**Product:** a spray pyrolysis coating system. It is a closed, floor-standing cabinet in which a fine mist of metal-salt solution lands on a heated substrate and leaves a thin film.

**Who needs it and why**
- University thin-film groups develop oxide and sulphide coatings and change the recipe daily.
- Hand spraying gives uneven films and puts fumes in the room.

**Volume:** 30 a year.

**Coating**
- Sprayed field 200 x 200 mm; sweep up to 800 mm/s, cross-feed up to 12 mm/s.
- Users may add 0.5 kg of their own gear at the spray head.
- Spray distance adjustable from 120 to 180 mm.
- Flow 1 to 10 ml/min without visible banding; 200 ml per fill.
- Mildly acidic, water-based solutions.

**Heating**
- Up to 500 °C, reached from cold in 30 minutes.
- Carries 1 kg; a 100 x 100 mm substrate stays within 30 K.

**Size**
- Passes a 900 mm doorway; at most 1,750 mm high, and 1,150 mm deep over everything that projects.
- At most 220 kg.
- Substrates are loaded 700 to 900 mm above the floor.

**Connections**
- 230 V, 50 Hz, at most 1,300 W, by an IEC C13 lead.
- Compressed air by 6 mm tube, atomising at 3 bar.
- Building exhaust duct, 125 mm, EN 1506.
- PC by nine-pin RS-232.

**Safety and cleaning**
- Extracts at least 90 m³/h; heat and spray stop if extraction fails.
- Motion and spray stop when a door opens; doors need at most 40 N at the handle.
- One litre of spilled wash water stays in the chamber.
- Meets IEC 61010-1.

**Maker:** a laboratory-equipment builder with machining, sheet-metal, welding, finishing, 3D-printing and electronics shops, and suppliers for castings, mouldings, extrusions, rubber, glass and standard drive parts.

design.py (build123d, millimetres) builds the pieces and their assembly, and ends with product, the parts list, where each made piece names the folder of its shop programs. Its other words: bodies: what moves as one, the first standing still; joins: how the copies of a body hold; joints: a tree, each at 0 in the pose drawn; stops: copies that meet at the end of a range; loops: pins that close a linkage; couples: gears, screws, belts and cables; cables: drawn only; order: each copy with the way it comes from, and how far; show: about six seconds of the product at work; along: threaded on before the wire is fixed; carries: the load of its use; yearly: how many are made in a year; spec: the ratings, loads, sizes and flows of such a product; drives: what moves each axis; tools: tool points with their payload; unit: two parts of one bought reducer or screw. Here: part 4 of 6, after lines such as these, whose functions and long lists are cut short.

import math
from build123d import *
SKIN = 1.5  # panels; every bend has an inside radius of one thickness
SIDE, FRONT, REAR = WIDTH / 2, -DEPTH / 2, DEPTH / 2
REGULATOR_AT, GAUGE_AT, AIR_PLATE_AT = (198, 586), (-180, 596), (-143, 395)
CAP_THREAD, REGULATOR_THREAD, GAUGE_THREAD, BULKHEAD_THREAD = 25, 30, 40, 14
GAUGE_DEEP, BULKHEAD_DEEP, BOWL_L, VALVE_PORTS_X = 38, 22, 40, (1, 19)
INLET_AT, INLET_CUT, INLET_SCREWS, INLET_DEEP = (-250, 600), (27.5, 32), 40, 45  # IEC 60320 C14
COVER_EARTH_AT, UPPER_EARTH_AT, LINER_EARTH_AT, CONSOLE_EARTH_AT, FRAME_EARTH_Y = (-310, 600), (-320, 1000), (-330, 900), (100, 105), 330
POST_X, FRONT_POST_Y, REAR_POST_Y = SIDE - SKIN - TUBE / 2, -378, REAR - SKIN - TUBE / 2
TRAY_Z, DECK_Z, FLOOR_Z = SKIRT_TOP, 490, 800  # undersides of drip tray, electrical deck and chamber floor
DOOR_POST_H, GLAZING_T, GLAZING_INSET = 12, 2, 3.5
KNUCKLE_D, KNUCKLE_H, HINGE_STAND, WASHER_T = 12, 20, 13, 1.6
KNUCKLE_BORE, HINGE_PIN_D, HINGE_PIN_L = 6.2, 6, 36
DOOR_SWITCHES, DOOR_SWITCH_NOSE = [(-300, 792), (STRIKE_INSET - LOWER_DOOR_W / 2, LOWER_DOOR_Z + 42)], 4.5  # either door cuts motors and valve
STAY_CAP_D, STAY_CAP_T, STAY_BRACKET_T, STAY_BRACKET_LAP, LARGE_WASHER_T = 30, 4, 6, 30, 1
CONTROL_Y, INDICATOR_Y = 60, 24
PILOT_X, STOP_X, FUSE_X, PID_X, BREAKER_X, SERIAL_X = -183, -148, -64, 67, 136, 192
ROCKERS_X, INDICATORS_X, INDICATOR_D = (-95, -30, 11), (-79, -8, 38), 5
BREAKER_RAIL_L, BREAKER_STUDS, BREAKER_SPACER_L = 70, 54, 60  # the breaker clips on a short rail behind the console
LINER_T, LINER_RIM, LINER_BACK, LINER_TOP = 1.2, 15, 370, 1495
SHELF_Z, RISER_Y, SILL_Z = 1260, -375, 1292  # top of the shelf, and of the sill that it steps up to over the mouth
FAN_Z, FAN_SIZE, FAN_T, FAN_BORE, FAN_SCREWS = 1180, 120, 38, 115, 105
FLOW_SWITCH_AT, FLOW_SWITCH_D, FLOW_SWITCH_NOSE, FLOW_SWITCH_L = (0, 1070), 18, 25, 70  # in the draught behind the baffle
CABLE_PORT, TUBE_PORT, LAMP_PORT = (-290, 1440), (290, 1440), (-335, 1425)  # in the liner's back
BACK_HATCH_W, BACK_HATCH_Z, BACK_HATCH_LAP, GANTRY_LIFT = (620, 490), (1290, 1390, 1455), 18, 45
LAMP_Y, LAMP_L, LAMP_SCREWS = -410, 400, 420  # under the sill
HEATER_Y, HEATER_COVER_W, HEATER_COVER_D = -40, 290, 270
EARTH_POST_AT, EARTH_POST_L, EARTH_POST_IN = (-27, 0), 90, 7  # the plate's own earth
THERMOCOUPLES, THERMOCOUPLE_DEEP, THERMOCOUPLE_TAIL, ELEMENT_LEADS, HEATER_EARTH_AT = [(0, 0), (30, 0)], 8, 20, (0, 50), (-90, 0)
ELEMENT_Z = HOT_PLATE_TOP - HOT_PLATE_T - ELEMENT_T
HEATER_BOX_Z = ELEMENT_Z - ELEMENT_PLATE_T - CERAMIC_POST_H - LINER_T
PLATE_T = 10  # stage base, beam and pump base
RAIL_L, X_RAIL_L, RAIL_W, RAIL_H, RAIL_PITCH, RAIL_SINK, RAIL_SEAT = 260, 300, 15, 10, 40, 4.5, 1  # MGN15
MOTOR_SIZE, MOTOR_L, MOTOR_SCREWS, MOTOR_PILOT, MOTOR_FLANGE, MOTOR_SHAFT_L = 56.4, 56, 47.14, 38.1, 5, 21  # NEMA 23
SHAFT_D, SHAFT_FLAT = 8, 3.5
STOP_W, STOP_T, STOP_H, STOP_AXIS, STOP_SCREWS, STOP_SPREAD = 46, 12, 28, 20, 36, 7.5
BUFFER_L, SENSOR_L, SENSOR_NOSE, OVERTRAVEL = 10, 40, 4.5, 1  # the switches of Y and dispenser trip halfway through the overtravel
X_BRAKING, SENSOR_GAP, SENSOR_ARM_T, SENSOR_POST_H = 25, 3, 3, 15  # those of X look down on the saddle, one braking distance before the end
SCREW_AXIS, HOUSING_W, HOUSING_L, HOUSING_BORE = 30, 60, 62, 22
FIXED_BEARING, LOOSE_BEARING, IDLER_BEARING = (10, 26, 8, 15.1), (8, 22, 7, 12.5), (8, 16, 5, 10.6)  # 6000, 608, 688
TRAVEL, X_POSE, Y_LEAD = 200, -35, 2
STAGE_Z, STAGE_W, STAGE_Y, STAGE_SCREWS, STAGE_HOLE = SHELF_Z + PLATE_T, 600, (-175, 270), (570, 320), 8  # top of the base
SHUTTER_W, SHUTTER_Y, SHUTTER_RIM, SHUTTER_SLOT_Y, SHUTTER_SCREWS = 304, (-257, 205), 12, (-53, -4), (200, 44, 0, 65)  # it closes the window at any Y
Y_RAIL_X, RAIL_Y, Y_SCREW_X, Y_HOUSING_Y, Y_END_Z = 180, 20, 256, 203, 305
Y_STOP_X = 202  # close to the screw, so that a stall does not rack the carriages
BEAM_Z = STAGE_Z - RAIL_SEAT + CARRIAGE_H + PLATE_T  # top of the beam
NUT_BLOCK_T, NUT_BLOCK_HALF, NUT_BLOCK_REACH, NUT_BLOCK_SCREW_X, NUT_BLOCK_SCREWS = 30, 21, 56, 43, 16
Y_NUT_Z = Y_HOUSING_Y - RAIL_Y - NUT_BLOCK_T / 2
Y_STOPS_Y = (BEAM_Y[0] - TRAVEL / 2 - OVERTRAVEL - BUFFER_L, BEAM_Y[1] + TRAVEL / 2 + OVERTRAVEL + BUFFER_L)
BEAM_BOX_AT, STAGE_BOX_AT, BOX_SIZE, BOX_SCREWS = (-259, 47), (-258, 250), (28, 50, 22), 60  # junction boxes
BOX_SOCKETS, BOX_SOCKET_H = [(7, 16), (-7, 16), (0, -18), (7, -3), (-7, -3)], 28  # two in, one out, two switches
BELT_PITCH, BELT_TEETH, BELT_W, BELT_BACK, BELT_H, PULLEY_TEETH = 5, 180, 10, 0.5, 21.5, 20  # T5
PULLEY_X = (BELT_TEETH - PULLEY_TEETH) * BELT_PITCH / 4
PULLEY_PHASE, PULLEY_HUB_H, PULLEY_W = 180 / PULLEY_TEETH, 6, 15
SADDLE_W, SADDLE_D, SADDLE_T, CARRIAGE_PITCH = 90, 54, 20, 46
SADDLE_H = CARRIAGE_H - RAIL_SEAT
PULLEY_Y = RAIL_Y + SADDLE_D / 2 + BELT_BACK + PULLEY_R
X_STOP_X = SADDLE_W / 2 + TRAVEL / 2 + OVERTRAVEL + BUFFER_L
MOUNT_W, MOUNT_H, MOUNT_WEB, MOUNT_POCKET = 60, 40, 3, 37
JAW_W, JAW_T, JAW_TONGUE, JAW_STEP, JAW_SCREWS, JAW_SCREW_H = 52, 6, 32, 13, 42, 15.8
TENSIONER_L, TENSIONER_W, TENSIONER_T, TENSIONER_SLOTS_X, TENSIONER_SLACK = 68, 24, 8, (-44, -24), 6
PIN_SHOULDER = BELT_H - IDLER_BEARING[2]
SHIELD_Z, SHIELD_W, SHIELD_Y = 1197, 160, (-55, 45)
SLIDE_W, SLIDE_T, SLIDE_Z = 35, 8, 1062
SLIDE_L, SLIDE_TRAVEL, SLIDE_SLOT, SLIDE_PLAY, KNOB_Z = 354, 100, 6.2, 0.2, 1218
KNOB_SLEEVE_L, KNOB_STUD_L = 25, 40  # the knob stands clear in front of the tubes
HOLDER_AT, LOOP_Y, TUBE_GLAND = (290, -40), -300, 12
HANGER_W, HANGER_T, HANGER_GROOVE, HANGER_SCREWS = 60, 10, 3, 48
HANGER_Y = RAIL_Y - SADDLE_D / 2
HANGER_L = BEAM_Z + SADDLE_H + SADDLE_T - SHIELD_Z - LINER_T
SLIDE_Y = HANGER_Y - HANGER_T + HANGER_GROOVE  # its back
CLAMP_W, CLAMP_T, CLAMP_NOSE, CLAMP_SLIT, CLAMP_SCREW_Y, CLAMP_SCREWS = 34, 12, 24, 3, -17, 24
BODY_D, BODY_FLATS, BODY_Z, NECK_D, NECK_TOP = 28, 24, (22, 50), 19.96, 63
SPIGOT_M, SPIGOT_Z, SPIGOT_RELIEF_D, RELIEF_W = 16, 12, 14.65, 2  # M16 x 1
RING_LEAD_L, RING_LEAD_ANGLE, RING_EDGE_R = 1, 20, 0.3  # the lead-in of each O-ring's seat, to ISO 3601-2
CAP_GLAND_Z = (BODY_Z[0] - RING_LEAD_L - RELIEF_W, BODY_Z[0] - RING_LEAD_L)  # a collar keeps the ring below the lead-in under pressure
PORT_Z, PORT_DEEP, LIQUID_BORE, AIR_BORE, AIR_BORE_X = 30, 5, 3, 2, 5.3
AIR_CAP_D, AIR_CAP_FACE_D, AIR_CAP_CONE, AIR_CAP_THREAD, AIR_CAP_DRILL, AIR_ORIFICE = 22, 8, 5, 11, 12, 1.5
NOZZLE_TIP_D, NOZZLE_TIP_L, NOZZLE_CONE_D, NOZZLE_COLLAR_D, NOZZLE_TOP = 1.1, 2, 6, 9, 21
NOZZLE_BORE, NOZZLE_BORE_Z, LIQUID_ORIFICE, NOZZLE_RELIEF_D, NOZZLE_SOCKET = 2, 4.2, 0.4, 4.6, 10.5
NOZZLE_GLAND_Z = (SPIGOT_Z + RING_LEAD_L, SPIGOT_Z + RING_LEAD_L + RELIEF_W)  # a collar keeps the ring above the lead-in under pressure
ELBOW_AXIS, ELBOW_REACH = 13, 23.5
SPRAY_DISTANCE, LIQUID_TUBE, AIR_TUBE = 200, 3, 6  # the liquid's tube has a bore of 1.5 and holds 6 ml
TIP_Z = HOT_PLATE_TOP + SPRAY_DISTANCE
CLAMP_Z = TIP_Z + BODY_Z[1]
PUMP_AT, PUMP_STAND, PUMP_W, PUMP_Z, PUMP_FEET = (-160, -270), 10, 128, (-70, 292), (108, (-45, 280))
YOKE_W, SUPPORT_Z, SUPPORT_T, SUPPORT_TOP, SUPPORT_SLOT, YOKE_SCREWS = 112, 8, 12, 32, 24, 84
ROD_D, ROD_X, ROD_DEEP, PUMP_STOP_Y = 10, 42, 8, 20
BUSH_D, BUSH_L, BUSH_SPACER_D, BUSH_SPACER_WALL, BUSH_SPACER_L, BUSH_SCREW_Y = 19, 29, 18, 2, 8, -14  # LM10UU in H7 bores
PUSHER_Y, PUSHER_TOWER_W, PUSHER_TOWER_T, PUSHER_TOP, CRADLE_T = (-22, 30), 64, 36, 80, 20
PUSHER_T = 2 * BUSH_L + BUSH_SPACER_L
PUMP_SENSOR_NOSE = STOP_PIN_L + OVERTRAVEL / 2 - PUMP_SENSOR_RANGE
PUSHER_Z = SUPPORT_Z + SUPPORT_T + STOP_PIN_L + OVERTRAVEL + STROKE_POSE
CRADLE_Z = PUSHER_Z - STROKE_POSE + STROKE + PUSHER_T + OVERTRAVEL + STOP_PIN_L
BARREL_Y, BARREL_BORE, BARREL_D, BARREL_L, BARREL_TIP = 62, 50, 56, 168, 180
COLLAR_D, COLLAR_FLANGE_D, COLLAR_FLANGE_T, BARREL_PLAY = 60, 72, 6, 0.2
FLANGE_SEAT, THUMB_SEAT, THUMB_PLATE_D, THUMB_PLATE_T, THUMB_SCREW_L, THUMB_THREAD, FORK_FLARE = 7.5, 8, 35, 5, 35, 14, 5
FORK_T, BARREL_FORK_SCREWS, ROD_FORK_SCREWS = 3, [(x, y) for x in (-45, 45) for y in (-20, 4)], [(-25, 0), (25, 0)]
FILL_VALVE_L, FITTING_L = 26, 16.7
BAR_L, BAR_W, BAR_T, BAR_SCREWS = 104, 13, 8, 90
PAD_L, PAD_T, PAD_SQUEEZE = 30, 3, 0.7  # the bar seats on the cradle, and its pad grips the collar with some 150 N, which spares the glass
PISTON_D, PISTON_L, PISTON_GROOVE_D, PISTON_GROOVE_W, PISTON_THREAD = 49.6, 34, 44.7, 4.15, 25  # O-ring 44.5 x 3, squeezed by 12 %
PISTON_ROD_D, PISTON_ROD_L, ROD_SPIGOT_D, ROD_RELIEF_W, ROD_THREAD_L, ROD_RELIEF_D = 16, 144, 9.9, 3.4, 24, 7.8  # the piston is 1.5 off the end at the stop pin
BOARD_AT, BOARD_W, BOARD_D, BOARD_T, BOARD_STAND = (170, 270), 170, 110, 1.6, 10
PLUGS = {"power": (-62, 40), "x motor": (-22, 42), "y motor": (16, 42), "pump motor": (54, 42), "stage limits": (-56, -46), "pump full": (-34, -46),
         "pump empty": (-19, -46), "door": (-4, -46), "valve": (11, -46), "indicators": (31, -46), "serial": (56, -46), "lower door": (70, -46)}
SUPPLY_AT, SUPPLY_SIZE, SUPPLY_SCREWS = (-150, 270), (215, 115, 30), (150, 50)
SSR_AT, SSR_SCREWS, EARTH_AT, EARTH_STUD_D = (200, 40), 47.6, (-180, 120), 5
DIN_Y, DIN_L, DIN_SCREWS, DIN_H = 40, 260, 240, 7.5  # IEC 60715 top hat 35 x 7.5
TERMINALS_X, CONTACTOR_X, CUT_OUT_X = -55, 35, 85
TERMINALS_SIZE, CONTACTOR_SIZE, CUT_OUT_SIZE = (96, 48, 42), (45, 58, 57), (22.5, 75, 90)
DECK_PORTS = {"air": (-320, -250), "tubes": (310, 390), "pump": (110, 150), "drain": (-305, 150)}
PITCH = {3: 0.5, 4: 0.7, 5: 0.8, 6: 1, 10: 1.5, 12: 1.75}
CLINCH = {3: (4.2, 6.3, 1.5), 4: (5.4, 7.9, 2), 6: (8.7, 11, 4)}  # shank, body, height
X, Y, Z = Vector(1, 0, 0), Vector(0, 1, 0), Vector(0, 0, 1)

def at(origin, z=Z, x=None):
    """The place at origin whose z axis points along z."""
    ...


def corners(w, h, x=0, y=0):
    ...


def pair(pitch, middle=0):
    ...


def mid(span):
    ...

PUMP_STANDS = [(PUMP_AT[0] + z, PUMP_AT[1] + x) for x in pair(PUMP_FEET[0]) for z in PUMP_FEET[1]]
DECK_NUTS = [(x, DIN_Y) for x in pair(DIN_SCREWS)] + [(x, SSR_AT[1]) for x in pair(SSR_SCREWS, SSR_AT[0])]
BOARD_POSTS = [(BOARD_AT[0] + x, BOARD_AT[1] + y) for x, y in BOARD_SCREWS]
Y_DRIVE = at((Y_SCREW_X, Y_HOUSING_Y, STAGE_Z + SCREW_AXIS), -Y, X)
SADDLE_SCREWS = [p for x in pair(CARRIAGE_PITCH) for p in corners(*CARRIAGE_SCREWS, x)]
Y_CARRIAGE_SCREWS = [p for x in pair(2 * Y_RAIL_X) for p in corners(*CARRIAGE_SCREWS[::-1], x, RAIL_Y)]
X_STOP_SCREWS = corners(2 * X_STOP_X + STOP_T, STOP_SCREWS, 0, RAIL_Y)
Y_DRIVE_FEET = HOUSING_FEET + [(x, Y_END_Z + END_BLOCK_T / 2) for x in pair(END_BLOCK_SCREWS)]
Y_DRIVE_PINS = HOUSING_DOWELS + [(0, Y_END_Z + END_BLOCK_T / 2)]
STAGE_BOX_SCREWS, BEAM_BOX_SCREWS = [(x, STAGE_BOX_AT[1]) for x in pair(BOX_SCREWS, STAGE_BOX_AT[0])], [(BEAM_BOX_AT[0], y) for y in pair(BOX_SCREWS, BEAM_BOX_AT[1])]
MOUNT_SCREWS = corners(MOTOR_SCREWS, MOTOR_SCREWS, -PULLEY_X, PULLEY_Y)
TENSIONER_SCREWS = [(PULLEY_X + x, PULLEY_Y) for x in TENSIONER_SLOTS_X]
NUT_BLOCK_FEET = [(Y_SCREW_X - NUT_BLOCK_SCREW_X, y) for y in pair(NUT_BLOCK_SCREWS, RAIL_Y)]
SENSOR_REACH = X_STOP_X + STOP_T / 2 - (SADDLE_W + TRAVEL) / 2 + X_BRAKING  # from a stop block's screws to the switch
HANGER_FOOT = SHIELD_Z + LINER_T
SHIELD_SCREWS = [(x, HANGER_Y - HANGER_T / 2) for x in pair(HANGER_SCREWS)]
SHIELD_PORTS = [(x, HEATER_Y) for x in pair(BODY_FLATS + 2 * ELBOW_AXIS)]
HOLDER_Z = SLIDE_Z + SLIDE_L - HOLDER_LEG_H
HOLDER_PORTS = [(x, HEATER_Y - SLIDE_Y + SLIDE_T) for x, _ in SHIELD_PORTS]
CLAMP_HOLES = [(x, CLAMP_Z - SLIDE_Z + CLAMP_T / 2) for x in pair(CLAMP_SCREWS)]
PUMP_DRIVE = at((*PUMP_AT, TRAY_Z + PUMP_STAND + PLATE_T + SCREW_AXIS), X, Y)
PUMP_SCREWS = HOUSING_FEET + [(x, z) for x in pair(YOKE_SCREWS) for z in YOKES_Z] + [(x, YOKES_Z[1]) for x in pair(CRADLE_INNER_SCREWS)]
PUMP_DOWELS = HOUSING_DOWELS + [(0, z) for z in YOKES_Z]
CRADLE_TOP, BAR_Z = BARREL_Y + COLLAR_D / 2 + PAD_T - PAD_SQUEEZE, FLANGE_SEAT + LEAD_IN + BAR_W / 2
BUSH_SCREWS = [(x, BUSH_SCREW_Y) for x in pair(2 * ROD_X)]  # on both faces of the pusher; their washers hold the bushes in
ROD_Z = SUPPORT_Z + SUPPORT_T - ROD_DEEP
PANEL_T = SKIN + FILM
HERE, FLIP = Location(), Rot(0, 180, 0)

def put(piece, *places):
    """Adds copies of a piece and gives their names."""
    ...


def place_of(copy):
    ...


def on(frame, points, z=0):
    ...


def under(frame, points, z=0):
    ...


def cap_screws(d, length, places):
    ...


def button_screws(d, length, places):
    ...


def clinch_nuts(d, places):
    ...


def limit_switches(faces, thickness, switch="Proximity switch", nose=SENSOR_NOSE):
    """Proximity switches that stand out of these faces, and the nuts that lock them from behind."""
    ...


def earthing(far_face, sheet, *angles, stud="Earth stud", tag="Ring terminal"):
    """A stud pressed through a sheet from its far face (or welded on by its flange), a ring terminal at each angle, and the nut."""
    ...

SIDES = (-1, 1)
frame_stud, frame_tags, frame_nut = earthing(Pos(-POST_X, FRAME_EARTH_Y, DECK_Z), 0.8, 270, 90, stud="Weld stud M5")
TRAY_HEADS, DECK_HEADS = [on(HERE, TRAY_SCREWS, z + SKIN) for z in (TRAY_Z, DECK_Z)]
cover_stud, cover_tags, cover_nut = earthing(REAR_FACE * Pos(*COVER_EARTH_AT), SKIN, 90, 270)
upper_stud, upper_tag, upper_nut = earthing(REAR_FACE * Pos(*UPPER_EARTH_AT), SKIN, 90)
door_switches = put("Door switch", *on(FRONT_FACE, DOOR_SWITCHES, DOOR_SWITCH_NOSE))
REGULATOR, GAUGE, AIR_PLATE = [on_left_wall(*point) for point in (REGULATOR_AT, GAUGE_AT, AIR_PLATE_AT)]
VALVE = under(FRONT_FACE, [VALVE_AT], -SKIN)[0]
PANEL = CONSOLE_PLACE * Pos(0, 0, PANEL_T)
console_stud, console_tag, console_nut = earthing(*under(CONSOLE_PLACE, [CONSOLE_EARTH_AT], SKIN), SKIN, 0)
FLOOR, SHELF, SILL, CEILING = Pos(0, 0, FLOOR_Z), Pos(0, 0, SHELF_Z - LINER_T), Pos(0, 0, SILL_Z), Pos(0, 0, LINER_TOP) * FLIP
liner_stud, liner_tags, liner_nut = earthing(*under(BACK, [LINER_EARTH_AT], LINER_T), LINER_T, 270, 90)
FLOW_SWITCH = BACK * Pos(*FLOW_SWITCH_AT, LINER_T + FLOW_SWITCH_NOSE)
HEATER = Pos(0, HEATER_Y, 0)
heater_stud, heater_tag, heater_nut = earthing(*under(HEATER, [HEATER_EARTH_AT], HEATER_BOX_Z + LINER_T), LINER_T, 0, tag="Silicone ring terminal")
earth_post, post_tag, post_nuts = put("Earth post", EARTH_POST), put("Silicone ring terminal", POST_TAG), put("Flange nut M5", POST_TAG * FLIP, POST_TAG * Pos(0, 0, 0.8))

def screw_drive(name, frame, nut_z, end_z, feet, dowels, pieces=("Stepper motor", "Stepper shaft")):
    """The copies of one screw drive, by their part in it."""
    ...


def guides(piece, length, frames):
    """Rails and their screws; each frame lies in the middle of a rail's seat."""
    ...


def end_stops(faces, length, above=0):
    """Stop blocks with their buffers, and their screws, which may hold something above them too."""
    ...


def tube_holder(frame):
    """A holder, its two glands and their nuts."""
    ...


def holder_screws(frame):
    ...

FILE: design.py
# Y stage
STAGE, BEAM = Pos(0, 0, STAGE_Z), Pos(0, 0, BEAM_Z)
Y_RAILS = [Pos(s * Y_RAIL_X, RAIL_Y, STAGE_Z - RAIL_SEAT) * Rot(0, 0, 90) for s in SIDES]
stage_base, stage_screws = put("Stage base", STAGE), cap_screws(6, 12, under(SHELF, corners(*STAGE_SCREWS), -WASHER_T))
stage_washers = put("Washer M6", *under(SHELF, corners(*STAGE_SCREWS)))
y_rails, y_rail_screws = guides("Guide rail", RAIL_L, Y_RAILS)
y_carriages, y_carriage_screws = put("Guide carriage", *Y_RAILS), cap_screws(3, 10, on(BEAM, Y_CARRIAGE_SCREWS, -3.5))
Y_STOP_FACES = [at((Y_STOP_X, y, STAGE_Z + STOP_AXIS), -s * Y, s * X) for y, s in zip(Y_STOPS_Y, SIDES)]
y_stops, (y_switches, y_switch_nuts) = end_stops(Y_STOP_FACES, 35), limit_switches([face * Pos(-STOP_SPREAD, 0) for face in Y_STOP_FACES], [STOP_T, STOP_T])
y_drive = screw_drive("Y", Y_DRIVE, Y_NUT_Z, Y_END_Z, Y_DRIVE_FEET, Y_DRIVE_PINS)
end_block, nut_block = put("End block", Y_DRIVE * Pos(0, 0, Y_END_Z)), put("Nut block", Y_DRIVE * Pos(0, 0, Y_NUT_Z))
nut_block_screws = cap_screws(5, 35, on(STAGE, NUT_BLOCK_FEET, SCREW_AXIS + NUT_BLOCK_HALF))
STAGE_BOX, BEAM_BOX = STAGE * Pos(*STAGE_BOX_AT) * Rot(0, 0, 90), BEAM * Pos(*BEAM_BOX_AT) * Rot(0, 0, 180)
stage_box, stage_box_screws = put("Junction box", STAGE_BOX), cap_screws(4, 10, on(STAGE, STAGE_BOX_SCREWS, 3))

# X stage
X_RAIL, SADDLE = BEAM * Pos(0, RAIL_Y, -RAIL_SEAT), BEAM * Pos(X_POSE, RAIL_Y, SADDLE_H)
X_MOTOR, PULLEY = at((-PULLEY_X, PULLEY_Y, BEAM_Z + MOUNT_H), -Z, X), BEAM * Pos(-PULLEY_X, PULLEY_Y, BELT_H) * Rot(0, 0, PULLEY_PHASE - 90)
TENSIONER = BEAM * Pos(PULLEY_X, PULLEY_Y)
IDLER_RINGS = [TENSIONER * Pos(0, 0, PIN_SHOULDER + k * IDLER_BEARING[2]) for k in (0, 1)]
beam, belt = put("Beam", BEAM), put("Timing belt", BEAM * Pos(0, PULLEY_Y, BELT_H))
x_rail, x_rail_screws = guides("X rail", X_RAIL_L, [X_RAIL])
shutter, shutter_screws = put("Shutter", *under(BEAM, [(0, mid(SHUTTER_Y))], -PLATE_T)), button_screws(4, 8, under(BEAM, corners(*SHUTTER_SCREWS), -PLATE_T - LINER_T))
x_stops = end_stops([at((s * X_STOP_X, RAIL_Y, BEAM_Z + STOP_AXIS), -s * X, -s * Y) for s in SIDES], 55, SENSOR_POST_H + SENSOR_ARM_T)
SENSOR_ARMS = [at((s * (X_STOP_X + STOP_T / 2), RAIL_Y, BEAM_Z + STOP_H + SENSOR_POST_H), Z, -s * X) for s in SIDES]
SENSOR_SEATS = [arm * Pos(SENSOR_REACH, 0) for arm in SENSOR_ARMS]
sensor_arms, sensor_posts = put("Sensor arm", *SENSOR_ARMS), put("Spacer M4x15", *on(BEAM, X_STOP_SCREWS, STOP_H))
x_switches = put("Proximity switch", *[place * Pos(0, 0, SADDLE_H + SADDLE_T + SENSOR_GAP - STOP_H - SENSOR_POST_H) * FLIP for place in SENSOR_SEATS])
x_switch_nuts = put("Thin nut M8x1", *[place * side for place in SENSOR_SEATS for side in (FLIP, Pos(0, 0, SENSOR_ARM_T))])
beam_box, beam_box_screws = put("Junction box", BEAM_BOX), cap_screws(4, 10, on(BEAM, BEAM_BOX_SCREWS, 3))
motor_mount = put("Motor mount", BEAM * Pos(-PULLEY_X, PULLEY_Y) * Rot(0, 0, -90))
x_motor, x_shaft = put("Stepper motor", X_MOTOR), put("Stepper shaft", PULLEY * Pos(0, 0, MOUNT_H - BELT_H) * FLIP)
x_motor_screws = cap_screws(4, 55, on(BEAM, MOUNT_SCREWS, MOUNT_H + MOTOR_FLANGE))
pulley, pulley_screw = put("Drive pulley", PULLEY), put("Set screw M4x8", PULLEY * at((0, SHAFT_FLAT + 8, (PULLEY_W + PULLEY_HUB_H) / 2), Y))
tensioner, idler_pin = put("Tensioner", TENSIONER), put("Idler pin", TENSIONER)
tensioner_washers, tensioner_screws = put("Washer M5", *on(BEAM, TENSIONER_SCREWS, TENSIONER_T)), cap_screws(5, 16, on(BEAM, TENSIONER_SCREWS, TENSIONER_T + 1))
idler_inner, idler_outer = put("Bearing 688 inner ring", *IDLER_RINGS), put("Bearing 688 outer ring", *IDLER_RINGS)
idler = put("Idler pulley", TENSIONER * Pos(0, 0, BELT_H) * Rot(0, 0, PULLEY_PHASE))
idler_washer = put("Washer M4", TENSIONER * Pos(0, 0, BELT_H + IDLER_BEARING[2]))
idler_screw = button_screws(4, 8, [TENSIONER * Pos(0, 0, BELT_H + IDLER_BEARING[2] + 0.8)])
JAW = SADDLE * at((0, SADDLE_D / 2 + JAW_T, -1), -Y, X)
x_carriages, saddle = put("X carriage", *on(X_RAIL, [(x, 0) for x in pair(CARRIAGE_PITCH, X_POSE)])), put("Saddle", SADDLE)
saddle_screws = cap_screws(3, 10, on(SADDLE, SADDLE_SCREWS, 6.5))
jaw, jaw_screws = put("Belt jaw", JAW), cap_screws(4, 16, under(JAW, [(x, JAW_SCREW_H + 1) for x in pair(JAW_SCREWS)]))

# Spray head
HANGER, SLIDE = at((X_POSE, HANGER_Y, HANGER_FOOT), -Y, X), at((X_POSE, SLIDE_Y, SLIDE_Z), -Y, X)
SHIELD, CLAMP, ATOMISER = Pos(X_POSE, 0, SHIELD_Z), Pos(X_POSE, HEATER_Y, CLAMP_Z), Pos(X_POSE, HEATER_Y, TIP_Z)
LIQUID_ELBOW, AIR_ELBOW = [ATOMISER * at((s * BODY_FLATS / 2, 0, PORT_Z), s * X, Z) for s in SIDES]
hanger, hanger_screws = put("Hanger", HANGER), cap_screws(5, 20, on(HANGER, [(x, HANGER_L - SADDLE_T / 2) for x in pair(HANGER_SCREWS)], HANGER_T))
shield, shield_screws = put("Heat shield", SHIELD), button_screws(4, 8, under(SHIELD, SHIELD_SCREWS))
shield_grommets = put("Small grommet", *on(SHIELD, SHIELD_PORTS, LINER_T))
slide, knob_sleeve = put("Nozzle slide", SLIDE), put("Knob sleeve", SLIDE * Pos(0, KNOB_Z - SLIDE_Z, SLIDE_T))
knob = put("Star knob", SLIDE * Pos(0, KNOB_Z - SLIDE_Z, SLIDE_T + KNOB_SLEEVE_L))
clamp, clamp_mounting = put("Nozzle clamp", CLAMP), cap_screws(4, 16, under(SLIDE, CLAMP_HOLES))
clamp_screw = cap_screws(4, 30, [CLAMP * at((CLAMP_W / 2, CLAMP_SCREW_Y, CLAMP_T / 2), X)])
atomiser, nozzle, air_cap, needle = [put(piece, ATOMISER) for piece in ("Atomiser body", "Liquid nozzle", "Air cap", "Needle")]
nozzle_ring, cap_ring = put("Nozzle O-ring", ATOMISER * Pos(0, 0, mid(NOZZLE_GLAND_Z))), put("Air cap O-ring", ATOMISER * Pos(0, 0, mid(CAP_GLAND_Z)))
elbows = put("Liquid elbow", LIQUID_ELBOW) + put("Air elbow", AIR_ELBOW)
HEAD_HOLDER, CEILING_HOLDER = Pos(X_POSE, SLIDE_Y - SLIDE_T, HOLDER_Z), at((*HOLDER_AT, LINER_TOP - LINER_T), -Y, X)
head_holder, head_holder_screws = tube_holder(HEAD_HOLDER), holder_screws(HEAD_HOLDER)
ceiling_holder, ceiling_holder_screws = tube_holder(CEILING_HOLDER), holder_screws(CEILING_HOLDER)

# Dispenser
PUMP_BASE, SUPPORT, PUSHER, CRADLE = Pos(*PUMP_AT, TRAY_Z + PUMP_STAND), *[PUMP_DRIVE * Pos(0, 0, z) for z in (SUPPORT_Z, PUSHER_Z, CRADLE_Z)]
BARREL_FORK, BARREL, PISTON_ROD = CRADLE * Pos(0, BARREL_Y), CRADLE * Pos(0, BARREL_Y, FLANGE_SEAT - COLLAR_FLANGE_T), PUSHER * Pos(0, BARREL_Y, PUSHER_T - THUMB_PLATE_T)
YOKE_FACES, BAR = [SUPPORT * Pos(0, PUMP_STOP_Y, SUPPORT_T), CRADLE * Pos(0, PUMP_STOP_Y)], CRADLE * at((0, CRADLE_TOP, BAR_Z), Y, X)
drip_tray, pump_stands = put("Drip tray", Pos(0, 0, TRAY_Z)), put("Standoff M5x10", *on(HERE, PUMP_STANDS, TRAY_Z))
tray_screws = button_screws(4, 12, TRAY_HEADS)
pump_base, pump_screws = put("Pump base", PUMP_BASE), cap_screws(5, 16, on(HERE, PUMP_STANDS, TRAY_Z + PUMP_STAND + PLATE_T))
pump_drive = screw_drive("Pump", PUMP_DRIVE, PUSHER_Z, CRADLE_Z, PUMP_SCREWS, PUMP_DOWELS, ("Pump motor", "Pump motor shaft"))
HANDWHEEL = PUMP_DRIVE * Pos(0, 0, -HOUSING_L - MOTOR_L - 3) * FLIP
handwheel, handwheel_hub = put("Handwheel", HANDWHEEL), put("Handwheel hub", HANDWHEEL)
handwheel_screw = put("Set screw M4x5", HANDWHEEL * at((0, SHAFT_FLAT + 5, 5), Y))
support, pusher, cradle = put("Rod support", SUPPORT), put("Pusher", PUSHER), put("Cradle", CRADLE)
rods = put("Guide rod", *on(PUMP_DRIVE, [(s * ROD_X, 0) for s in SIDES], ROD_Z))
bushes = put("Ball bush", *[PUSHER * Pos(s * ROD_X, 0, z) for z in (PUSHER_T - BUSH_L, 0) for s in SIDES])
bush_spacers = put("Bush spacer", *[PUSHER * Pos(s * ROD_X, 0, BUSH_L) for s in SIDES])
BUSH_STOPS = on(PUSHER, BUSH_SCREWS, PUSHER_T) + under(PUSHER, BUSH_SCREWS)
bush_washers, bush_screws = put("Large washer M4", *BUSH_STOPS), button_screws(4, 8, [place * Pos(0, 0, LARGE_WASHER_T) for place in BUSH_STOPS])
stop_pins = put("Stop pin", YOKE_FACES[0] * Pos(-ROD_X, 0), YOKE_FACES[1] * Pos(-ROD_X, 0) * FLIP)
pump_switches, pump_switch_nuts = limit_switches([YOKE_FACES[0] * Pos(ROD_X, 0), YOKE_FACES[1] * Pos(ROD_X, 0) * FLIP], [SUPPORT_T, CRADLE_T],
                                                 "Pump limit switch", PUMP_SENSOR_NOSE)
barrel_fork, barrel_fork_screws = put("Barrel fork", BARREL_FORK * FLIP), cap_screws(4, 10, under(BARREL_FORK, BARREL_FORK_SCREWS, -FORK_T))
rod_fork, rod_fork_screws = put("Rod fork", PISTON_ROD * Pos(0, 0, THUMB_PLATE_T)), button_screws(4, 8, on(PISTON_ROD, ROD_FORK_SCREWS, THUMB_PLATE_T + FORK_T))
thumb_plate, rod_screw = put("Thumb plate", PISTON_ROD), put("Rod screw", PISTON_ROD * Pos(0, 0, -THUMB_SCREW_L) * FLIP)
barrel = [put(piece, BARREL)[0] for piece in ("Barrel glass", "Barrel collar", "Barrel end")]
fill_valve, barrel_fitting = put("Fill valve", BARREL * Pos(0, 0, BARREL_TIP)), put("Tube fitting", BARREL * Pos(0, 0, BARREL_TIP + FILL_VALVE_L))
piston_rod, piston = put("Piston rod", PISTON_ROD), put("Piston", PISTON_ROD * Pos(0, 0, PISTON_ROD_L))
o_ring = put("Piston O-ring", PISTON_ROD * Pos(0, 0, PISTON_ROD_L + PISTON_L / 2))
barrel_pad = put("Barrel pad", BAR * Pos(0, 0, -PAD_T))
barrel_bar, thumb_screws = put("Barrel bar", BAR), put("Thumb screw", *on(BAR, [(x, 0) for x in pair(BAR_SCREWS)], BAR_T))

# Electrical deck
DECK, DECK_TOP = Pos(0, 0, DECK_Z), DECK_Z + SKIN
deck, deck_screws = put("Electrical deck", DECK), button_screws(4, 12, DECK_HEADS)
deck_nuts, deck_grommets = clinch_nuts(4, under(DECK, DECK_NUTS)), put("Grommet", *on(DECK, DECK_PORTS.values(), SKIN))
board_posts = put("Standoff M3x10", *on(DECK, BOARD_POSTS))
board = put("Controller board", *on(DECK, [BOARD_AT], BOARD_STAND))
board_screws = button_screws(3, 8, on(DECK, BOARD_POSTS, BOARD_STAND + BOARD_T))
supply, supply_screws = put("Power supply", *on(DECK, [SUPPLY_AT], SKIN)), button_screws(4, 6, under(DECK, corners(*SUPPLY_SCREWS, *SUPPLY_AT)))
relay, relay_screws = put("Solid-state relay", *on(DECK, [SSR_AT], SKIN)), button_screws(4, 8, on(DECK, DECK_NUTS[2:], SKIN + 3))
din_rail, din_screws = put("Mounting rail", *on(DECK, [(0, DIN_Y)], SKIN)), button_screws(4, 6, on(DECK, DECK_NUTS[:2], SKIN + 1))
switchgear = [put(piece, *on(DECK, [(x, DIN_Y)], SKIN))[0] for piece, x in (("Terminal block", TERMINALS_X), ("Contactor", CONTACTOR_X), ("Cut-out relay", CUT_OUT_X))]
earth_stud, earth_tags, earth_nut = earthing(DECK * Pos(*EARTH_AT), SKIN, 90, 180, 0, 270, 135, 315, 45)


# Cables and tubes
# Each cable is sheathed, and tied to the deck or the stage within 100 of its ends; the ties are not drawn

WIRE_Z, DUCT_Y, POLE_PITCH = 516, 395, 12  # level of the deck's wiring, middle of the duct behind the liner, terminal pitch
LANES_X, LANES_Y = 345, (405, 417, 429)  # where cables and tubes rise beside the liner's hatch


def spot(frame, x=0, y=0, z=0):
    return (frame * Pos(x, y, z)).position


def run(body, d, *points):
    """Points and headings along straight runs, whose corners are rounded to four diameters."""
    points = [Vector(p) for p in points]
    ways = [(b - a).normalized() for a, b in zip(points, points[1:])]
    lengths = [(b - a).length / (1 if k in (0, len(ways) - 1) else 2) for k, (a, b) in enumerate(zip(points, points[1:]))]
    marks = [(points[0], ways[0])]
    for k, corner in enumerate(points[1:-1]):
        cut = min(max(4 * d * math.tan(math.radians(ways[k].get_angle(ways[k + 1])) / 2), 2 * d), *lengths[k:k + 2])
        marks += [(corner - ways[k] * cut, ways[k]), (corner + ways[k + 1] * cut, ways[k + 1])]
    marks.append((points[-1], ways[-1]))
    return [[body, list(p), list(way)] for k, (p, way) in enumerate(marks) if k == 0 or (p - marks[k - 1][0]).length > 0.5]


def cable(d, finish, *points, body="frame", then=()):
    return {"d": d, "finish": finish, "through": run(body, d, *points) + list(then)}


def to_terminal(pole, side=-1, z=WIRE_Z, lead=50):
    """The last run into the terminal block, from the front or from behind."""
    x, y = TERMINALS_X + (pole - 3.5) * POLE_PITCH, DIN_Y + side * TERMINALS_SIZE[1] / 2
    return [(x, y + side * lead, z), (x, y, z)]


def from_panel(x, depth, y=CONTROL_Y, reach=104):
    """From the back of a device on the console to where its cable levels out over the deck."""
    bend = spot(PANEL, x, y, -reach)
    return [spot(PANEL, x, y, -depth), bend, (bend.X, bend.Y + 60, bend.Z)]


def to_plug(name, z, dx=0):
    """Down from height z into a plug of the controller board."""
    x, y = BOARD_AT[0] + PLUGS[name][0] + dx, BOARD_AT[1] + PLUGS[name][1]
    return [(x, y, z), (x, y, DECK_Z + BOARD_STAND + BOARD_T)]


def to_socket(box, number, rise):
    return [spot(box, *BOX_SOCKETS[number], BOX_SOCKET_H + rise), spot(box, *BOX_SOCKETS[number], BOX_SOCKET_H)]


def from_switch(copy, lead=15):
    return [spot(place_of(copy), z=-SENSOR_L), spot(place_of(copy), z=-SENSOR_L - lead)]


def from_motor(copy, lead=40):
    return [spot(place_of(copy), 0, MOTOR_SIZE / 2 + 4 + out, 7.5 - MOTOR_L) for out in (0, lead)]


def from_tag(copy, lead=25):
    return [spot(place_of(copy), 22 + out, 0, 2.5) for out in (0, lead)]


def from_gear(x, size, side, dx=0, z=WIRE_Z + 20, lead=40):
    """Out of the front or the back of a device on the mounting rail."""
    return [(x + dx, DIN_Y + side * (size[1] / 2 + out), z) for out in (0, lead)]


def to_relay(dx, dy, z=565):
    return [(SSR_AT[0] + dx, SSR_AT[1] + dy, z), (SSR_AT[0] + dx, SSR_AT[1] + dy, DECK_TOP + 23)]


def to_supply(dy, lead=35):
    return [(SUPPLY_AT[0] + SUPPLY_SIZE[0] / 2 + out, SUPPLY_AT[1] + dy, DECK_TOP + 10) for out in (lead, 0)]


def from_element(dx, z):
    return [spot(HEATER, ELEMENT_LEADS[0] + dx, ELEMENT_LEADS[1], height) for height in (ELEMENT_Z, z)]


def from_probe(number, z):
    return [spot(HEATER, *THERMOCOUPLES[number], height) for height in (HEATER_BOX_Z - THERMOCOUPLE_TAIL, z)]


def through_deck(port, dx, dy, *heights):
    return [(DECK_PORTS[port][0] + dx, DECK_PORTS[port][1] + dy, z) for z in heights]


def through_back(port, dx, dz, *ys):
    return [(port[0] + dx, y, port[1] + dz) for y in ys]


def to_gland(port, dx, dz, lane, low, y):
    """Up the duct from height low, round the side of the liner's hatch, and in through a gland as far as y."""
    x, side, z, lane = port[0] + dx, math.copysign(LANES_X, port[0]), port[1] + dz, LANES_Y[lane]
    return [(x, lane, low), (x, lane, BACK_HATCH_Z[0] - 160), (side, lane, BACK_HATCH_Z[0] - 40), (side, lane, z), *through_back(port, dx, dz, lane, y)]


def to_head(number, elbow):
    """From the ceiling round a level loop, which takes up all three travels, and down through the slide's holder into an elbow of the atomiser."""
    start, mouth = spot(CEILING_HOLDER, *HOLDER_PORTS[number], 25), spot(elbow, ELBOW_REACH, 0, ELBOW_AXIS)
    top, bend = Vector(mouth.X, mouth.Y, HOLDER_Z + 25), 40
    marks = [("frame", start, -Y), ("frame", ((start.X + top.X) / 2, LOOP_Y - HOLDER_PORTS[number][0], start.Z - 8), -X),
             ("head", top + (Z - Y) * bend, Y), ("head", top, -Z), ("head", mouth, -Z)]
    return [[body, list(point), list(way)] for body, point, way in marks]


def to_ceiling(number):
    return [spot(CEILING_HOLDER, *HOLDER_PORTS[number], z) for z in (-90, -10)]


BLACK, GREY, GREEN, WHITE = "black rubber", "grey plastic", "#5fae3a plastic", "white plastic"
GREEN_SILICONE = "#5fae3a rubber"  # the earth wires of heater box and hot plate are for 180 C
INLET_BACK = REAR - INLET_DEEP
MAINS_CABLES = [
    cable(7, BLACK, (INLET_AT[0] + 5, INLET_BACK, INLET_AT[1]), (INLET_AT[0] + 5, 350, INLET_AT[1]), (285, 350, INLET_AT[1]), (285, -130, INLET_AT[1]),
          *from_panel(BREAKER_X + 9, 59, CONTROL_Y + 30)[::-1]),
    cable(7, BLACK, *from_panel(BREAKER_X - 9, 59, CONTROL_Y + 30), *to_terminal(7)),  # their cores go on to the breaker's two ends
    *[cable(d, BLACK, *from_panel(x, depth), *to_terminal(pole)) for pole, (x, depth, d) in enumerate(
        [(PILOT_X, 34, 5), (STOP_X, 47, 5), (ROCKERS_X[0], 17, 5), (FUSE_X, 30, 5), (ROCKERS_X[1], 17, 5), (ROCKERS_X[2], 17, 5), (PID_X - 14, 84, 5)])],
    cable(6, BLACK, *to_terminal(4, 1)[::-1], (-7.5, 170, WIRE_Z), *to_supply(-30)),
    cable(7, BLACK, *to_terminal(7, 1)[::-1], *from_gear(CONTACTOR_X, CONTACTOR_SIZE, 1, -12, WIRE_Z, 45)[::-1]),
    cable(7, BLACK, *to_terminal(6, 1, lead=75)[::-1], *from_gear(CUT_OUT_X, CUT_OUT_SIZE, 1, 0, WIRE_Z, 61.5)[::-1]),
    cable(5, BLACK, *from_gear(CONTACTOR_X, CONTACTOR_SIZE, -1, 10), (SSR_AT[0] - 22, -29, 565), *to_relay(-22, -14)),
    cable(3, WHITE, *from_element(2, 640), *to_relay(22, -14, 640)),  # glass-fibre sleeves
    cable(3, WHITE, *from_element(-2, 640), (TERMINALS_X + 18, 114, 640), *to_terminal(5, 1)),
    cable(6, BLACK, *to_terminal(2, 1)[::-1], (-73, 114, 570), (-100, DUCT_Y - 6, 570), (-100, DUCT_Y - 6, FAN_Z), (0.2 - FAN_SIZE / 2, DUCT_Y - 6, FAN_Z)),
    cable(6, BLACK, *to_terminal(1, 1)[::-1], (-85, 114, 560), (-200, DUCT_Y, 560), (-200, DUCT_Y, 1050), (LAMP_PORT[0], DUCT_Y, 1230), *through_back(LAMP_PORT, 0, 0, DUCT_Y, 330),
          (LAMP_PORT[0], 280, SHELF_Z + 3.5), (LAMP_PORT[0], -320, SHELF_Z + 3.5), (LAMP_PORT[0], -355, SILL_Z + 30), (LAMP_PORT[0], LAMP_Y, SILL_Z + 30),
          (LAMP_PORT[0], LAMP_Y, SILL_Z - 20), (-LAMP_L / 2, LAMP_Y, SILL_Z - 20)),
    cable(7, BLACK, *to_terminal(0, 1)[::-1], (-97, 114, 700), (0, DUCT_Y + 40, 700), *[spot(FLOW_SWITCH, z=-FLOW_SWITCH_L - out) for out in (21.2, 0)]),
]

EARTH_WIRES = [
    cable(3, GREEN, *from_tag(cover_tags[0], 15), (COVER_EARTH_AT[0], 380, 637), (INLET_AT[0] - 7, 380, INLET_AT[1] + 8), (INLET_AT[0] - 7, INLET_BACK, INLET_AT[1] + 8)),
    cable(3, GREEN, *from_tag(cover_tags[1]), (-290, 200, 520), *from_tag(earth_tags[0], 40)[::-1]),
    cable(3, GREEN_SILICONE, *from_tag(earth_tags[1]), (-227, HEATER_Y, 640), *from_tag(heater_tag[0], 68)[::-1]),
    cable(3, GREEN_SILICONE, *from_tag(earth_tags[5]), (-125, HEATER_Y, 640), *from_tag(post_tag[0], 50)[::-1]),  # in a glass-fibre sleeve
    cable(3, GREEN, *from_tag(earth_tags[2]), (-110, 190, DECK_TOP + 5), (-22, 190, DECK_TOP + 10), *to_supply(-42, 20.5)),
    cable(3, GREEN, *from_tag(earth_tags[6]), *to_terminal(3, 1, lead=90)),  # for the earth cores of fan and lamp
    cable(3, GREEN, *from_tag(earth_tags[3]), (EARTH_AT[0], -150, 600), (150, -300, 600), *from_tag(console_tag[0])[::-1]),
    cable(3, GREEN, *from_tag(earth_tags[4], 40), (-330, 262, 535), (-POST_X, 262, 520), *from_tag(frame_tags[0])[::-1]),
    cable(3, GREEN, *from_tag(frame_tags[1]), (-340, DUCT_Y, 560), (-335, DUCT_Y, 810), *from_tag(liner_tags[0])[::-1]),
    cable(3, GREEN, *from_tag(liner_tags[1]), (-330, 400, 1080), *from_tag(upper_tag[0], 58)[::-1]),
]
CONTROL_CABLES = [
    cable(4, GREY, *from_panel(PID_X, 84, CONTROL_Y + 14), (SSR_AT[0] - 22, -100, 585), *to_relay(-22, 14, 585)),
    cable(4, GREEN, *from_probe(0, 660), (100, -200, 660), *from_panel(PID_X + 14, 84, CONTROL_Y + 14)[::-1]),
    cable(4, GREEN, *from_probe(1, 690), (CUT_OUT_X, -60, 690), *from_gear(CUT_OUT_X, CUT_OUT_SIZE, -1, 0, 570, 62.5)[::-1]),
    cable(5, BLACK, *to_supply(30, 60)[::-1], (17.5, 300, 550), *to_plug("power", 550, -4)),
    cable(5, BLACK, *to_supply(18, 77.5)[::-1], *from_gear(CONTACTOR_X, CONTACTOR_SIZE, 1, lead=100)[::-1]),  # 24 V for motors and valve
    cable(5, BLACK, *from_gear(CONTACTOR_X, CONTACTOR_SIZE, 1, 12), (47, 200, 560), *to_plug("power", 560, 4)),
    cable(5, GREY, *from_panel(SERIAL_X, PANEL_T + 12), (300, 150, 545), *to_plug("serial", 545)),
    *[cable(4, GREY, *from_panel(x, 12, INDICATOR_Y, 50), (126 + 5 * k, -120, 501), (126 + 5 * k, 100, 501), (150 + 5 * k, 160, 530), *to_plug("indicators", 530, 5 * k - 5))
      for k, x in enumerate(INDICATORS_X)],
    cable(3, BLACK, *from_switch(door_switches[0], 12), (DOOR_SWITCHES[0][0], -403, 680), (140, 100, 610), *to_plug("door", 610)),
    cable(3, BLACK, *from_switch(door_switches[1], 110), *through_deck("air", 0, -5, 400, 620), (200, 130, 620), *to_plug("lower door", 620)),
    cable(4, BLACK, spot(VALVE, 10, 34, 20), spot(VALVE, 10, 231, 20), (-330, -428.5, 670), (-300, -300, 670), (160, 100, 600), *to_plug("valve", 600)),
]
DRIVE_CABLES = [
    cable(6, GREY, *to_plug("x motor", 560)[::-1], (148, LANES_Y[1], 560), *to_gland(CABLE_PORT, 3.5, 0, 1, 560, 312),
          *to_socket(STAGE_BOX, 0, CABLE_PORT[1] - STAGE_Z - BOX_SOCKET_H)),
    cable(6, GREY, *to_plug("stage limits", 575)[::-1], (70, 330, 630), *to_gland(CABLE_PORT, -3.5, 0, 0, 660, 243),
          *to_socket(STAGE_BOX, 1, 60)),
    cable(6, GREY, *to_plug("y motor", 560)[::-1], *to_gland(TUBE_PORT, 0, -3.5, 0, 560, 312),
          *from_motor(y_drive["motor"][0], 60)[::-1]),
    {"d": 8, "finish": GREY,  # a free upright loop in place of a drag chain, whose legs stay 119 apart or more
     "through": [["frame", list(to_socket(STAGE_BOX, 2, 0)[0]), list(Z)], ["frame", [BEAM_BOX_AT[0], 140, 1455], list(-Y)], ["beam", list(to_socket(BEAM_BOX, 0, 0)[0]), list(-Z)]]},
    cable(6, GREY, *from_motor(x_motor[0], 60), (BEAM_BOX_AT[0] + 7, -28.8, BEAM_Z + 88.5), *to_socket(BEAM_BOX, 1, 60.5), body="beam"),
    cable(3, BLACK, *from_switch(x_switches[0]), (-155, RAIL_Y, BEAM_Z + 93), (-180, 12, BEAM_Z + 60), (-230, RAIL_Y, BEAM_Z + 60), *to_socket(BEAM_BOX, 4, 32), body="beam"),
    cable(3, BLACK, *from_switch(x_switches[1]), (120, 95.3, BEAM_Z + 93), (120, 95.3, BEAM_Z + 2),
          (BEAM_BOX_AT[0] - 7, 95.3, BEAM_Z + 2), (BEAM_BOX_AT[0] - 7, 95.3, BEAM_Z + 55), *to_socket(BEAM_BOX, 3, 27), body="beam"),
    cable(3, BLACK, *from_switch(y_switches[0], 40), (170, -190, SHELF_Z + 2), (-310, -190, SHELF_Z + 2), (-310, 215, SHELF_Z + 2), (-310, 215, STAGE_Z + 55), *to_socket(STAGE_BOX, 4, 27)),
    cable(3, BLACK, *from_switch(y_switches[1], 41.5), (165, 285, SHELF_Z + 2), (-190, 285, SHELF_Z + 2), (-215, 285, STAGE_Z + 55), *to_socket(STAGE_BOX, 3, 27)),
    cable(6, GREY, *to_plug("pump motor", 545)[::-1], *through_deck("pump", 3, 0, 545, 350), *from_motor(pump_drive["motor"][0], 138)[::-1]),
    cable(3, BLACK, *to_plug("pump full", 535)[::-1], *through_deck("pump", -3, 2.5, 535, 330), (-188, -200, 330), *from_switch(pump_switches[0], 16.5)[::-1]),
    cable(3, BLACK, *to_plug("pump empty", 525)[::-1], *through_deck("pump", -3, -2.5, 525, 310), (125, -200, 310), *from_switch(pump_switches[1], 18.5)[::-1]),
]
BLUE, VALVE_Y, BOWL = "#3c7fd0 plastic", spot(VALVE, z=20).Y, spot(REGULATOR, 0, -20 - BOWL_L, -23)
BARREL_OUTLET = BARREL_TIP + FILL_VALVE_L + FITTING_L
TUBES = [
    cable(AIR_TUBE, BLUE, spot(AIR_PLATE, z=SKIN - BULKHEAD_DEEP), spot(AIR_PLATE, z=-76), *through_deck("air", -3.5, 0, AIR_PLATE_AT[1], 545), (-323.5, 60, 545),
          spot(REGULATOR, 80, 0, -23), spot(REGULATOR, 20, 0, -23)),
    cable(4, BLUE, spot(REGULATOR, 0, 20, -23), spot(REGULATOR, 0, 45, -23), (-335, 150, 620), spot(GAUGE, z=-65), spot(GAUGE, z=-GAUGE_DEEP)),
    cable(AIR_TUBE, BLUE, spot(REGULATOR, -20, 0, -23), spot(REGULATOR, -70, 0, -23), (-340, 268, 645), (-316.5, 180, 645), *through_deck("air", 3.5, 0, 645, 360),
          (-316.5, VALVE_Y, 360), spot(VALVE, VALVE_PORTS_X[0], -79, 20), spot(VALVE, VALVE_PORTS_X[0], -34, 20)),
    cable(AIR_TUBE, BLUE, spot(VALVE, VALVE_PORTS_X[1], -34, 20), spot(VALVE, VALVE_PORTS_X[1], -129, 20), (-332, VALVE_Y, 310), (-332, DECK_PORTS["tubes"][1], 310),
          *through_deck("tubes", -3, 0, 310, 700), *to_gland(TUBE_PORT, -3, 2.5, 2, 900, 280), *to_ceiling(0), then=to_head(0, AIR_ELBOW)),
    cable(4, BLUE, BOWL, BOWL - Z * 14, *through_deck("drain", 0, 0, BOWL.Z - 14, TRAY_Z + 4)),  # the filter's water runs to the drip tray
    cable(LIQUID_TUBE, WHITE, spot(BARREL, z=BARREL_OUTLET), spot(BARREL, z=BARREL_OUTLET + 30), *through_deck("tubes", 4, 0, spot(BARREL).Z, DECK_Z - 30)),
    cable(6, WHITE, *through_deck("tubes", 4, 0, DECK_Z - 30, 700),
          *to_gland(TUBE_PORT, 3.5, 2.5, 1, 900, 335)),  # past the mains it runs unbroken in a sleeve, which is open to the drip tray
    cable(LIQUID_TUBE, WHITE, *through_back(TUBE_PORT, 3.5, 2.5, 335, 280), *to_ceiling(1), then=to_head(1, LIQUID_ELBOW)),
]


# What each piece is

CAP_SCREW_SIZES = [(3, 10), (3, 12), (4, 10), (4, 16), (4, 30), (4, 35), (4, 45), (4, 55), (5, 16), (5, 20), (5, 35), (5, 70), (6, 12)]
BUTTON_SCREW_SIZES = [(3, 8), (4, 6), (4, 8), (4, 12), (5, 10)]
SHELL_GREY, DOOR_BLUE, SKIRT_BROWN, MATT_BLACK, PURPLE = "#c9c7c0 paint", "#14162b paint", "#3a322e paint", "#121214 paint", "#3a2868 plastic"
STEEL, SHEET, STAINLESS, ALUMINIUM = "mild steel S235", "steel DC01", "stainless steel 304", "aluminium 6061-T6"


def made(material, finish, *names, **more):
    return {name: {"folder": name.lower().replace(" ", "_"), "material": material, "finish": finish, **more} for name in names}


def bought(name, material, finish, grams, *threads, **more):
    return {"bought": name, "material": material, "finish": finish, "grams": grams, **({"threads": sum(threads, [])} if threads else {}), **more}


def standard(name, finish="stainless steel"):
    return {"bought": name, "finish": finish}


def thread(d, length, places, pitch=None, male=False):
    """Threads that run down from these places."""
    return [{"male": male, "d": d, "pitch": pitch or PITCH[d], "from": list(place.position), "to": list(spot(place, z=-length))} for place in places]


def bolt(d, top, length, pitch=None):
    return thread(d, length, [Pos(0, 0, top)], pitch, True)


def panel_nut(d, pitch, high, grams):
    return bought(f"plastic panel nut M{d}x{pitch}", "PA6", "black plastic", grams, thread(d, high, [Pos(0, 0, high)], pitch))


def bearing(number):
    return {f"Bearing {number} {ring} ring": standard(f"BEARING {number}", "steel") for ring in ("inner", "outer")}


def lead_screw(name, kind):
    unit = f"lead screw {kind} with machined ends and preloaded bronze flange nut"
    return {f"{name} lead screw": bought(unit, STAINLESS, "stainless steel", 240, bolt(10, -2 * FIXED_BEARING[2] + 1, 8, 0.75)),
            f"{name} lead nut": bought(unit, "phosphor bronze", "bronze", 100)}


RAIL, X_RAIL_UNIT = [f"profile rail and carriage miniature 15, standard, {length} long, 4.61 kN" for length in (RAIL_L, X_RAIL_L)]
SLIP_KNOB = "knurled control knob 50 x 22 with friction slip clutch, slips both ways at 0.25 N m, 8 mm shaft, set screw"
MOTOR = "hybrid stepper motor NEMA 23, 56 long, 1.2 N m, 2.8 A, 2.5 mH, D shaft 8, with keyed socket"
PUMP_MOTOR = MOTOR + " and rear shaft"
FOOT, HANDLE, BARREL_UNIT = "low machine foot M12, base 50, 450 kg", "tubular pull handle, 96 centres, M5 brass inserts", "dispenser barrel 250 ml, precision-bore glass 50 H7, with collar and PTFE end"
STOP_BUTTON, BREAKER = "mushroom emergency stop, 22 mm hole, 40 mm head, latching, 2 NC, 230 V 6 A", "residual-current circuit breaker with overload trip, 2-pole C10, 30 mA, 230 V, for a 35 mm rail"
ELEMENT, GAUGE_UNIT = "heating element 230 V 1000 W, nichrome coil cemented into a refractory tile, faced with mica", "panel pressure gauge 0-4 bar, 4 mm push-in"
PIECES = {
    **made(STEEL, SHELL_GREY, "Front post", "Rear post", "Left rear post", "Base rail", "Side rail", "Deck rail", "Cross rail", "Foot plate", "Bracket", "Hinge lug", "Stay bracket"),
    **made(SHEET, SHELL_GREY, "Fascia", "Left panel", "Right panel", "Roof", "Upper rear cover", "Lower rear cover", "Header", "Air plate", "Drip tray"),
    **made(SHEET, SKIRT_BROWN, "Skirt"),
    **made(SHEET, MATT_BLACK, "Console", "Recess", "Recess lid"),
    **made(STEEL, MATT_BLACK, "Recess rib"),
    **made(SHEET, DOOR_BLUE, "Door frame", "Glazing frame", "Lower door", "Strike plate"),
    **made(STEEL, DOOR_BLUE, "Hinge knuckle", "Stay lug"),
    **made("galvanised steel DX51D", "zinc steel", "Electrical deck"),
    **made("PET", PURPLE, "Header band", "Console overlay"),
    **made("PET", "#8f8d8a plastic", "Trim strip"),
    **made("foam", "black rubber", "Glass gasket", "Door seal"),
    **made("silicone", "#b5482f rubber", "Heater gasket"),
    **made("rubber", "black rubber", "Setting block", "Barrel pad"),
    **made(STAINLESS, "stainless steel", "Liner floor", "Liner ceiling", "Liner side", "Liner back", "Liner shelf", "Baffle", "Duct flange", "Duct collar", "Duct guard",
           "Heater box", "Heater cover", "Heater collar", "Element plate", "Heat shield", "Bearing cap", "Barrel fork", "Rod fork", "Shutter", "Sensor arm", "Tube holder", "Door stay", "Liner hatch"),
    **made("stainless steel 303", "stainless steel", "Idler pin"),
    **made("brass C360", "brass", "Stay cap"),  # the stainless stay slides on brass at both ends
    **made("stainless steel 316", "stainless steel", "Hot plate", "Thumb plate"),
    **made("stainless steel 316", "stainless steel", "Atomiser body",
           threads=bolt(SPIGOT_M, CAP_GLAND_Z[0], CAP_GLAND_Z[0] - SPIGOT_Z, 1) + thread(6, NOZZLE_SOCKET - RING_LEAD_L - RELIEF_W, [at((0, 0, NOZZLE_GLAND_Z[1]), -Z)])),
    **made("stainless steel 316", "stainless steel", "Liquid nozzle", threads=bolt(6, NOZZLE_TOP, NOZZLE_TOP - NOZZLE_GLAND_Z[1])),
    **made("stainless steel 316", "stainless steel", "Air cap", threads=thread(SPIGOT_M, AIR_CAP_THREAD - RING_LEAD_L - RELIEF_W, [Pos(0, 0, CAP_GLAND_Z[0])], 1)),
    **made("stainless steel 316", "stainless steel", "Piston rod", threads=bolt(10, PISTON_ROD_L + ROD_THREAD_L, ROD_THREAD_L - ROD_RELIEF_W)),
    **made("PTFE", "white plastic", "Piston", threads=thread(10, PISTON_THREAD, [FLIP])),
    **made(ALUMINIUM, "#1c1c1f anodised aluminium", "Stage base", "Beam", "Drive housing", "End block", "Nut block", "Stop block", "Motor mount", "Tensioner", "Saddle",
           "Belt jaw", "Hanger", "Nozzle slide", "Nozzle clamp", "Pump base", "Rod support", "Cradle", "Pusher", "Barrel bar"),
    **made(ALUMINIUM, "aluminium", "Bush spacer"),
    **made("FR4", "green plastic", "Controller board"),

    **{f"Cap screw M{d}x{length}": standard(f"ISO4762 M{d}x{length}") for d, length in CAP_SCREW_SIZES},
    **{f"Button screw M{d}x{length}": standard(f"ISO7380 M{d}x{length}") for d, length in BUTTON_SCREW_SIZES},
    **{f"Clinch nut M{d}": standard(f"CLINCH M{d}") for d in CLINCH},  # those in stainless sheet are of the hardened grade
    **{f"Washer M{d}": standard(f"ISO7089 M{d}") for d in (4, 5, 6)},
    **{f"Standoff {size}": standard(f"STANDOFF {size}") for size in ("M3x10", "M5x10")},
    **{f"Set screw {size}": standard(f"ISO4026 {size}", "blackened steel") for size in ("M4x5", "M4x8")},
    **bearing(6000), **bearing(608), **bearing(688),
    "Countersunk screw M4x10": standard("ISO10642 M4x10"), "Thin nut M8x1": standard("ISO4035 M8x1"), "Thin nut M12": standard("ISO4035 M12"),
    "Earth stud": standard("STUD M5x16"), "Dowel 4x16": standard("ISO2338 4x16", "steel"), "Hinge pin": standard(f"ISO2338 {HINGE_PIN_D}x{HINGE_PIN_L}"),
    **{f"{name} O-ring": {**standard(f"ORING {size}", "black rubber"), "material": "rubber FKM"} for name, size in (("Piston", "44.5x3"), ("Nozzle", "4.5x1"), ("Air cap", "14.5x1"))},
    "Flange nut M5": bought("serrated flange nut M5, DIN 6923", STAINLESS, "stainless steel", 2, thread(5, 5, [Pos(0, 0, 5)])),
    "Weld stud M5": bought("threaded weld stud M5 x 16, ISO 13918 PT, coppered", "mild steel S235", "copper", 2.5, bolt(5, 16, 15)),
    "Spring stack": bought("disc springs DIN 2093 A, 10 x 5.2 x 0.5, stainless, 8 stacked alternately, 270 N", "stainless spring steel 301", "stainless steel", 2),
    "Rivet nut M4": bought("blind rivet nut M4, reduced head, sheet 0.5-3, steel", "steel", "zinc steel", 1.2, thread(4, 4.5, [Pos(0, 0, -6)])),
    "Cable gland": bought("cable gland M25 x 1.5 with multi-hole insert, nylon, IP68", "PA6", "grey plastic", 19, bolt(CAP_THREAD, 0, 9, 1.5)),
    "Clinch stud": standard("STUD M5x16"), "Breaker rail": bought("top-hat rail 35 x 7.5 x 70, IEC 60715", "steel", "zinc steel", 23),
    "Hexagon spacer": bought("hexagon spacer M5 x 60, 8 across, tapped at both ends", "steel", "zinc steel", 18, thread(5, 18, [FLIP, Pos(0, 0, BREAKER_SPACER_L)])),
    "Jack post": bought("D-sub jack post, M3 stud, 4-40 UNC socket", "brass", "chrome", 0.8, bolt(3, 0, 6)),
    "Weld boss M4": bought("tapped weld stud M4, 7.1 x 10.5, ISO 13918 IT", "mild steel S235", DOOR_BLUE, 2.5, thread(4, 8, [Pos(0, 0, DOOR_POST_H - SKIN)])),
    "Shoulder screw": bought("slotted shoulder screw DIN 923, M5, shoulder 7 x 2.5, brass", "brass", "brass", 3.7, bolt(5, 0, 7)),
    "Large washer M4": bought("large or penny washer ISO7093 M4, 12 x 1, stainless", STAINLESS, "stainless steel", 0.8),
    "Large washer M6": bought("large or penny washer ISO7093 M6, 18 x 1.6, stainless", STAINLESS, "stainless steel", 2.8),
    "Stay buffer": bought("hollow rubber buffer ISO 10069-1, 16 x 6.5 x 20, chloroprene 70 Shore A, 55 N/mm", "rubber CR", "black rubber", 4),
    "Spring pin": bought("stainless spring pin 3 x 16, ISO 8752", "stainless spring steel 301", "stainless steel", 0.5),
    "Sealing washer": bought("ptfe washer M4, 4.3 x 9 x 0.8", "PTFE", "white plastic", 0.1),
    "Earth post": bought("stud bolt M5 x 90, DIN 976, A4", "stainless steel 316", "stainless steel", 11, bolt(5, EARTH_POST_L, EARTH_POST_L)),
    "Spacer M4x15": bought("aluminium round spacer M4 x 15, plain, outside 8", "aluminium", "aluminium", 1.5),
    "Knob sleeve": bought("round spacer M6 x 25, plain, outside 12", STAINLESS, "stainless steel", 16),
    "Stop pin": bought("hexagon spacer M4 x 10 with stud, 7 across, steel", "steel", "zinc steel", 3.4, bolt(4, 0, 8)),
    "Tube gland": standard("GLAND M12", "grey plastic"), "Gland nut": panel_nut(TUBE_GLAND, 1.5, 5, 0.5),
    "Air-flow switch": bought("thermal air-flow switch M18x1, four-wire, 230 V supply and relay contact, 0.5 to 10 m/s, closed in flow", "PBT-GF30", "black plastic", 90,
                              bolt(FLOW_SWITCH_D, -8, FLOW_SWITCH_L - 8, 1)),
    "Thin nut M18x1": panel_nut(FLOW_SWITCH_D, 1, 4, 1.2),
    "Handwheel": bought(SLIP_KNOB, "aluminium", "aluminium", 58), "Handwheel hub": bought(SLIP_KNOB, "steel", "zinc steel", 32, thread(4, 6, [at((0, 10, 5), Y)])),
    "Rod screw": bought("knurled thumb screw M6 x 35, with collar, head 24 x 15", STAINLESS, "stainless steel", 32, bolt(6, 0, THUMB_SCREW_L)),
    "Fill valve": bought("three-way stopcock, PTFE, M5 stud, M5 port and Luer port, 10 bar", "PTFE", "white plastic", 16, bolt(5, 0, 5), thread(5, 6, [Pos(0, 0, FILL_VALVE_L)])),
    "Foot stud": bought(FOOT, "steel", "zinc steel", 70, bolt(12, 50, 50)), "Foot base": bought(FOOT, "PA6-GF30", "black plastic", 25),
    "Grommet": bought("snap-in rubber grommet, hole 20, bore 15", "rubber", "black rubber", 2, flexible=True),
    "Small grommet": bought("snap-in rubber grommet, hole 14, bore 10", "rubber", "black rubber", 1, flexible=True),
    "Window glass": bought("toughened glass 680 x 468 x 6", "glass", "clear", 4770),
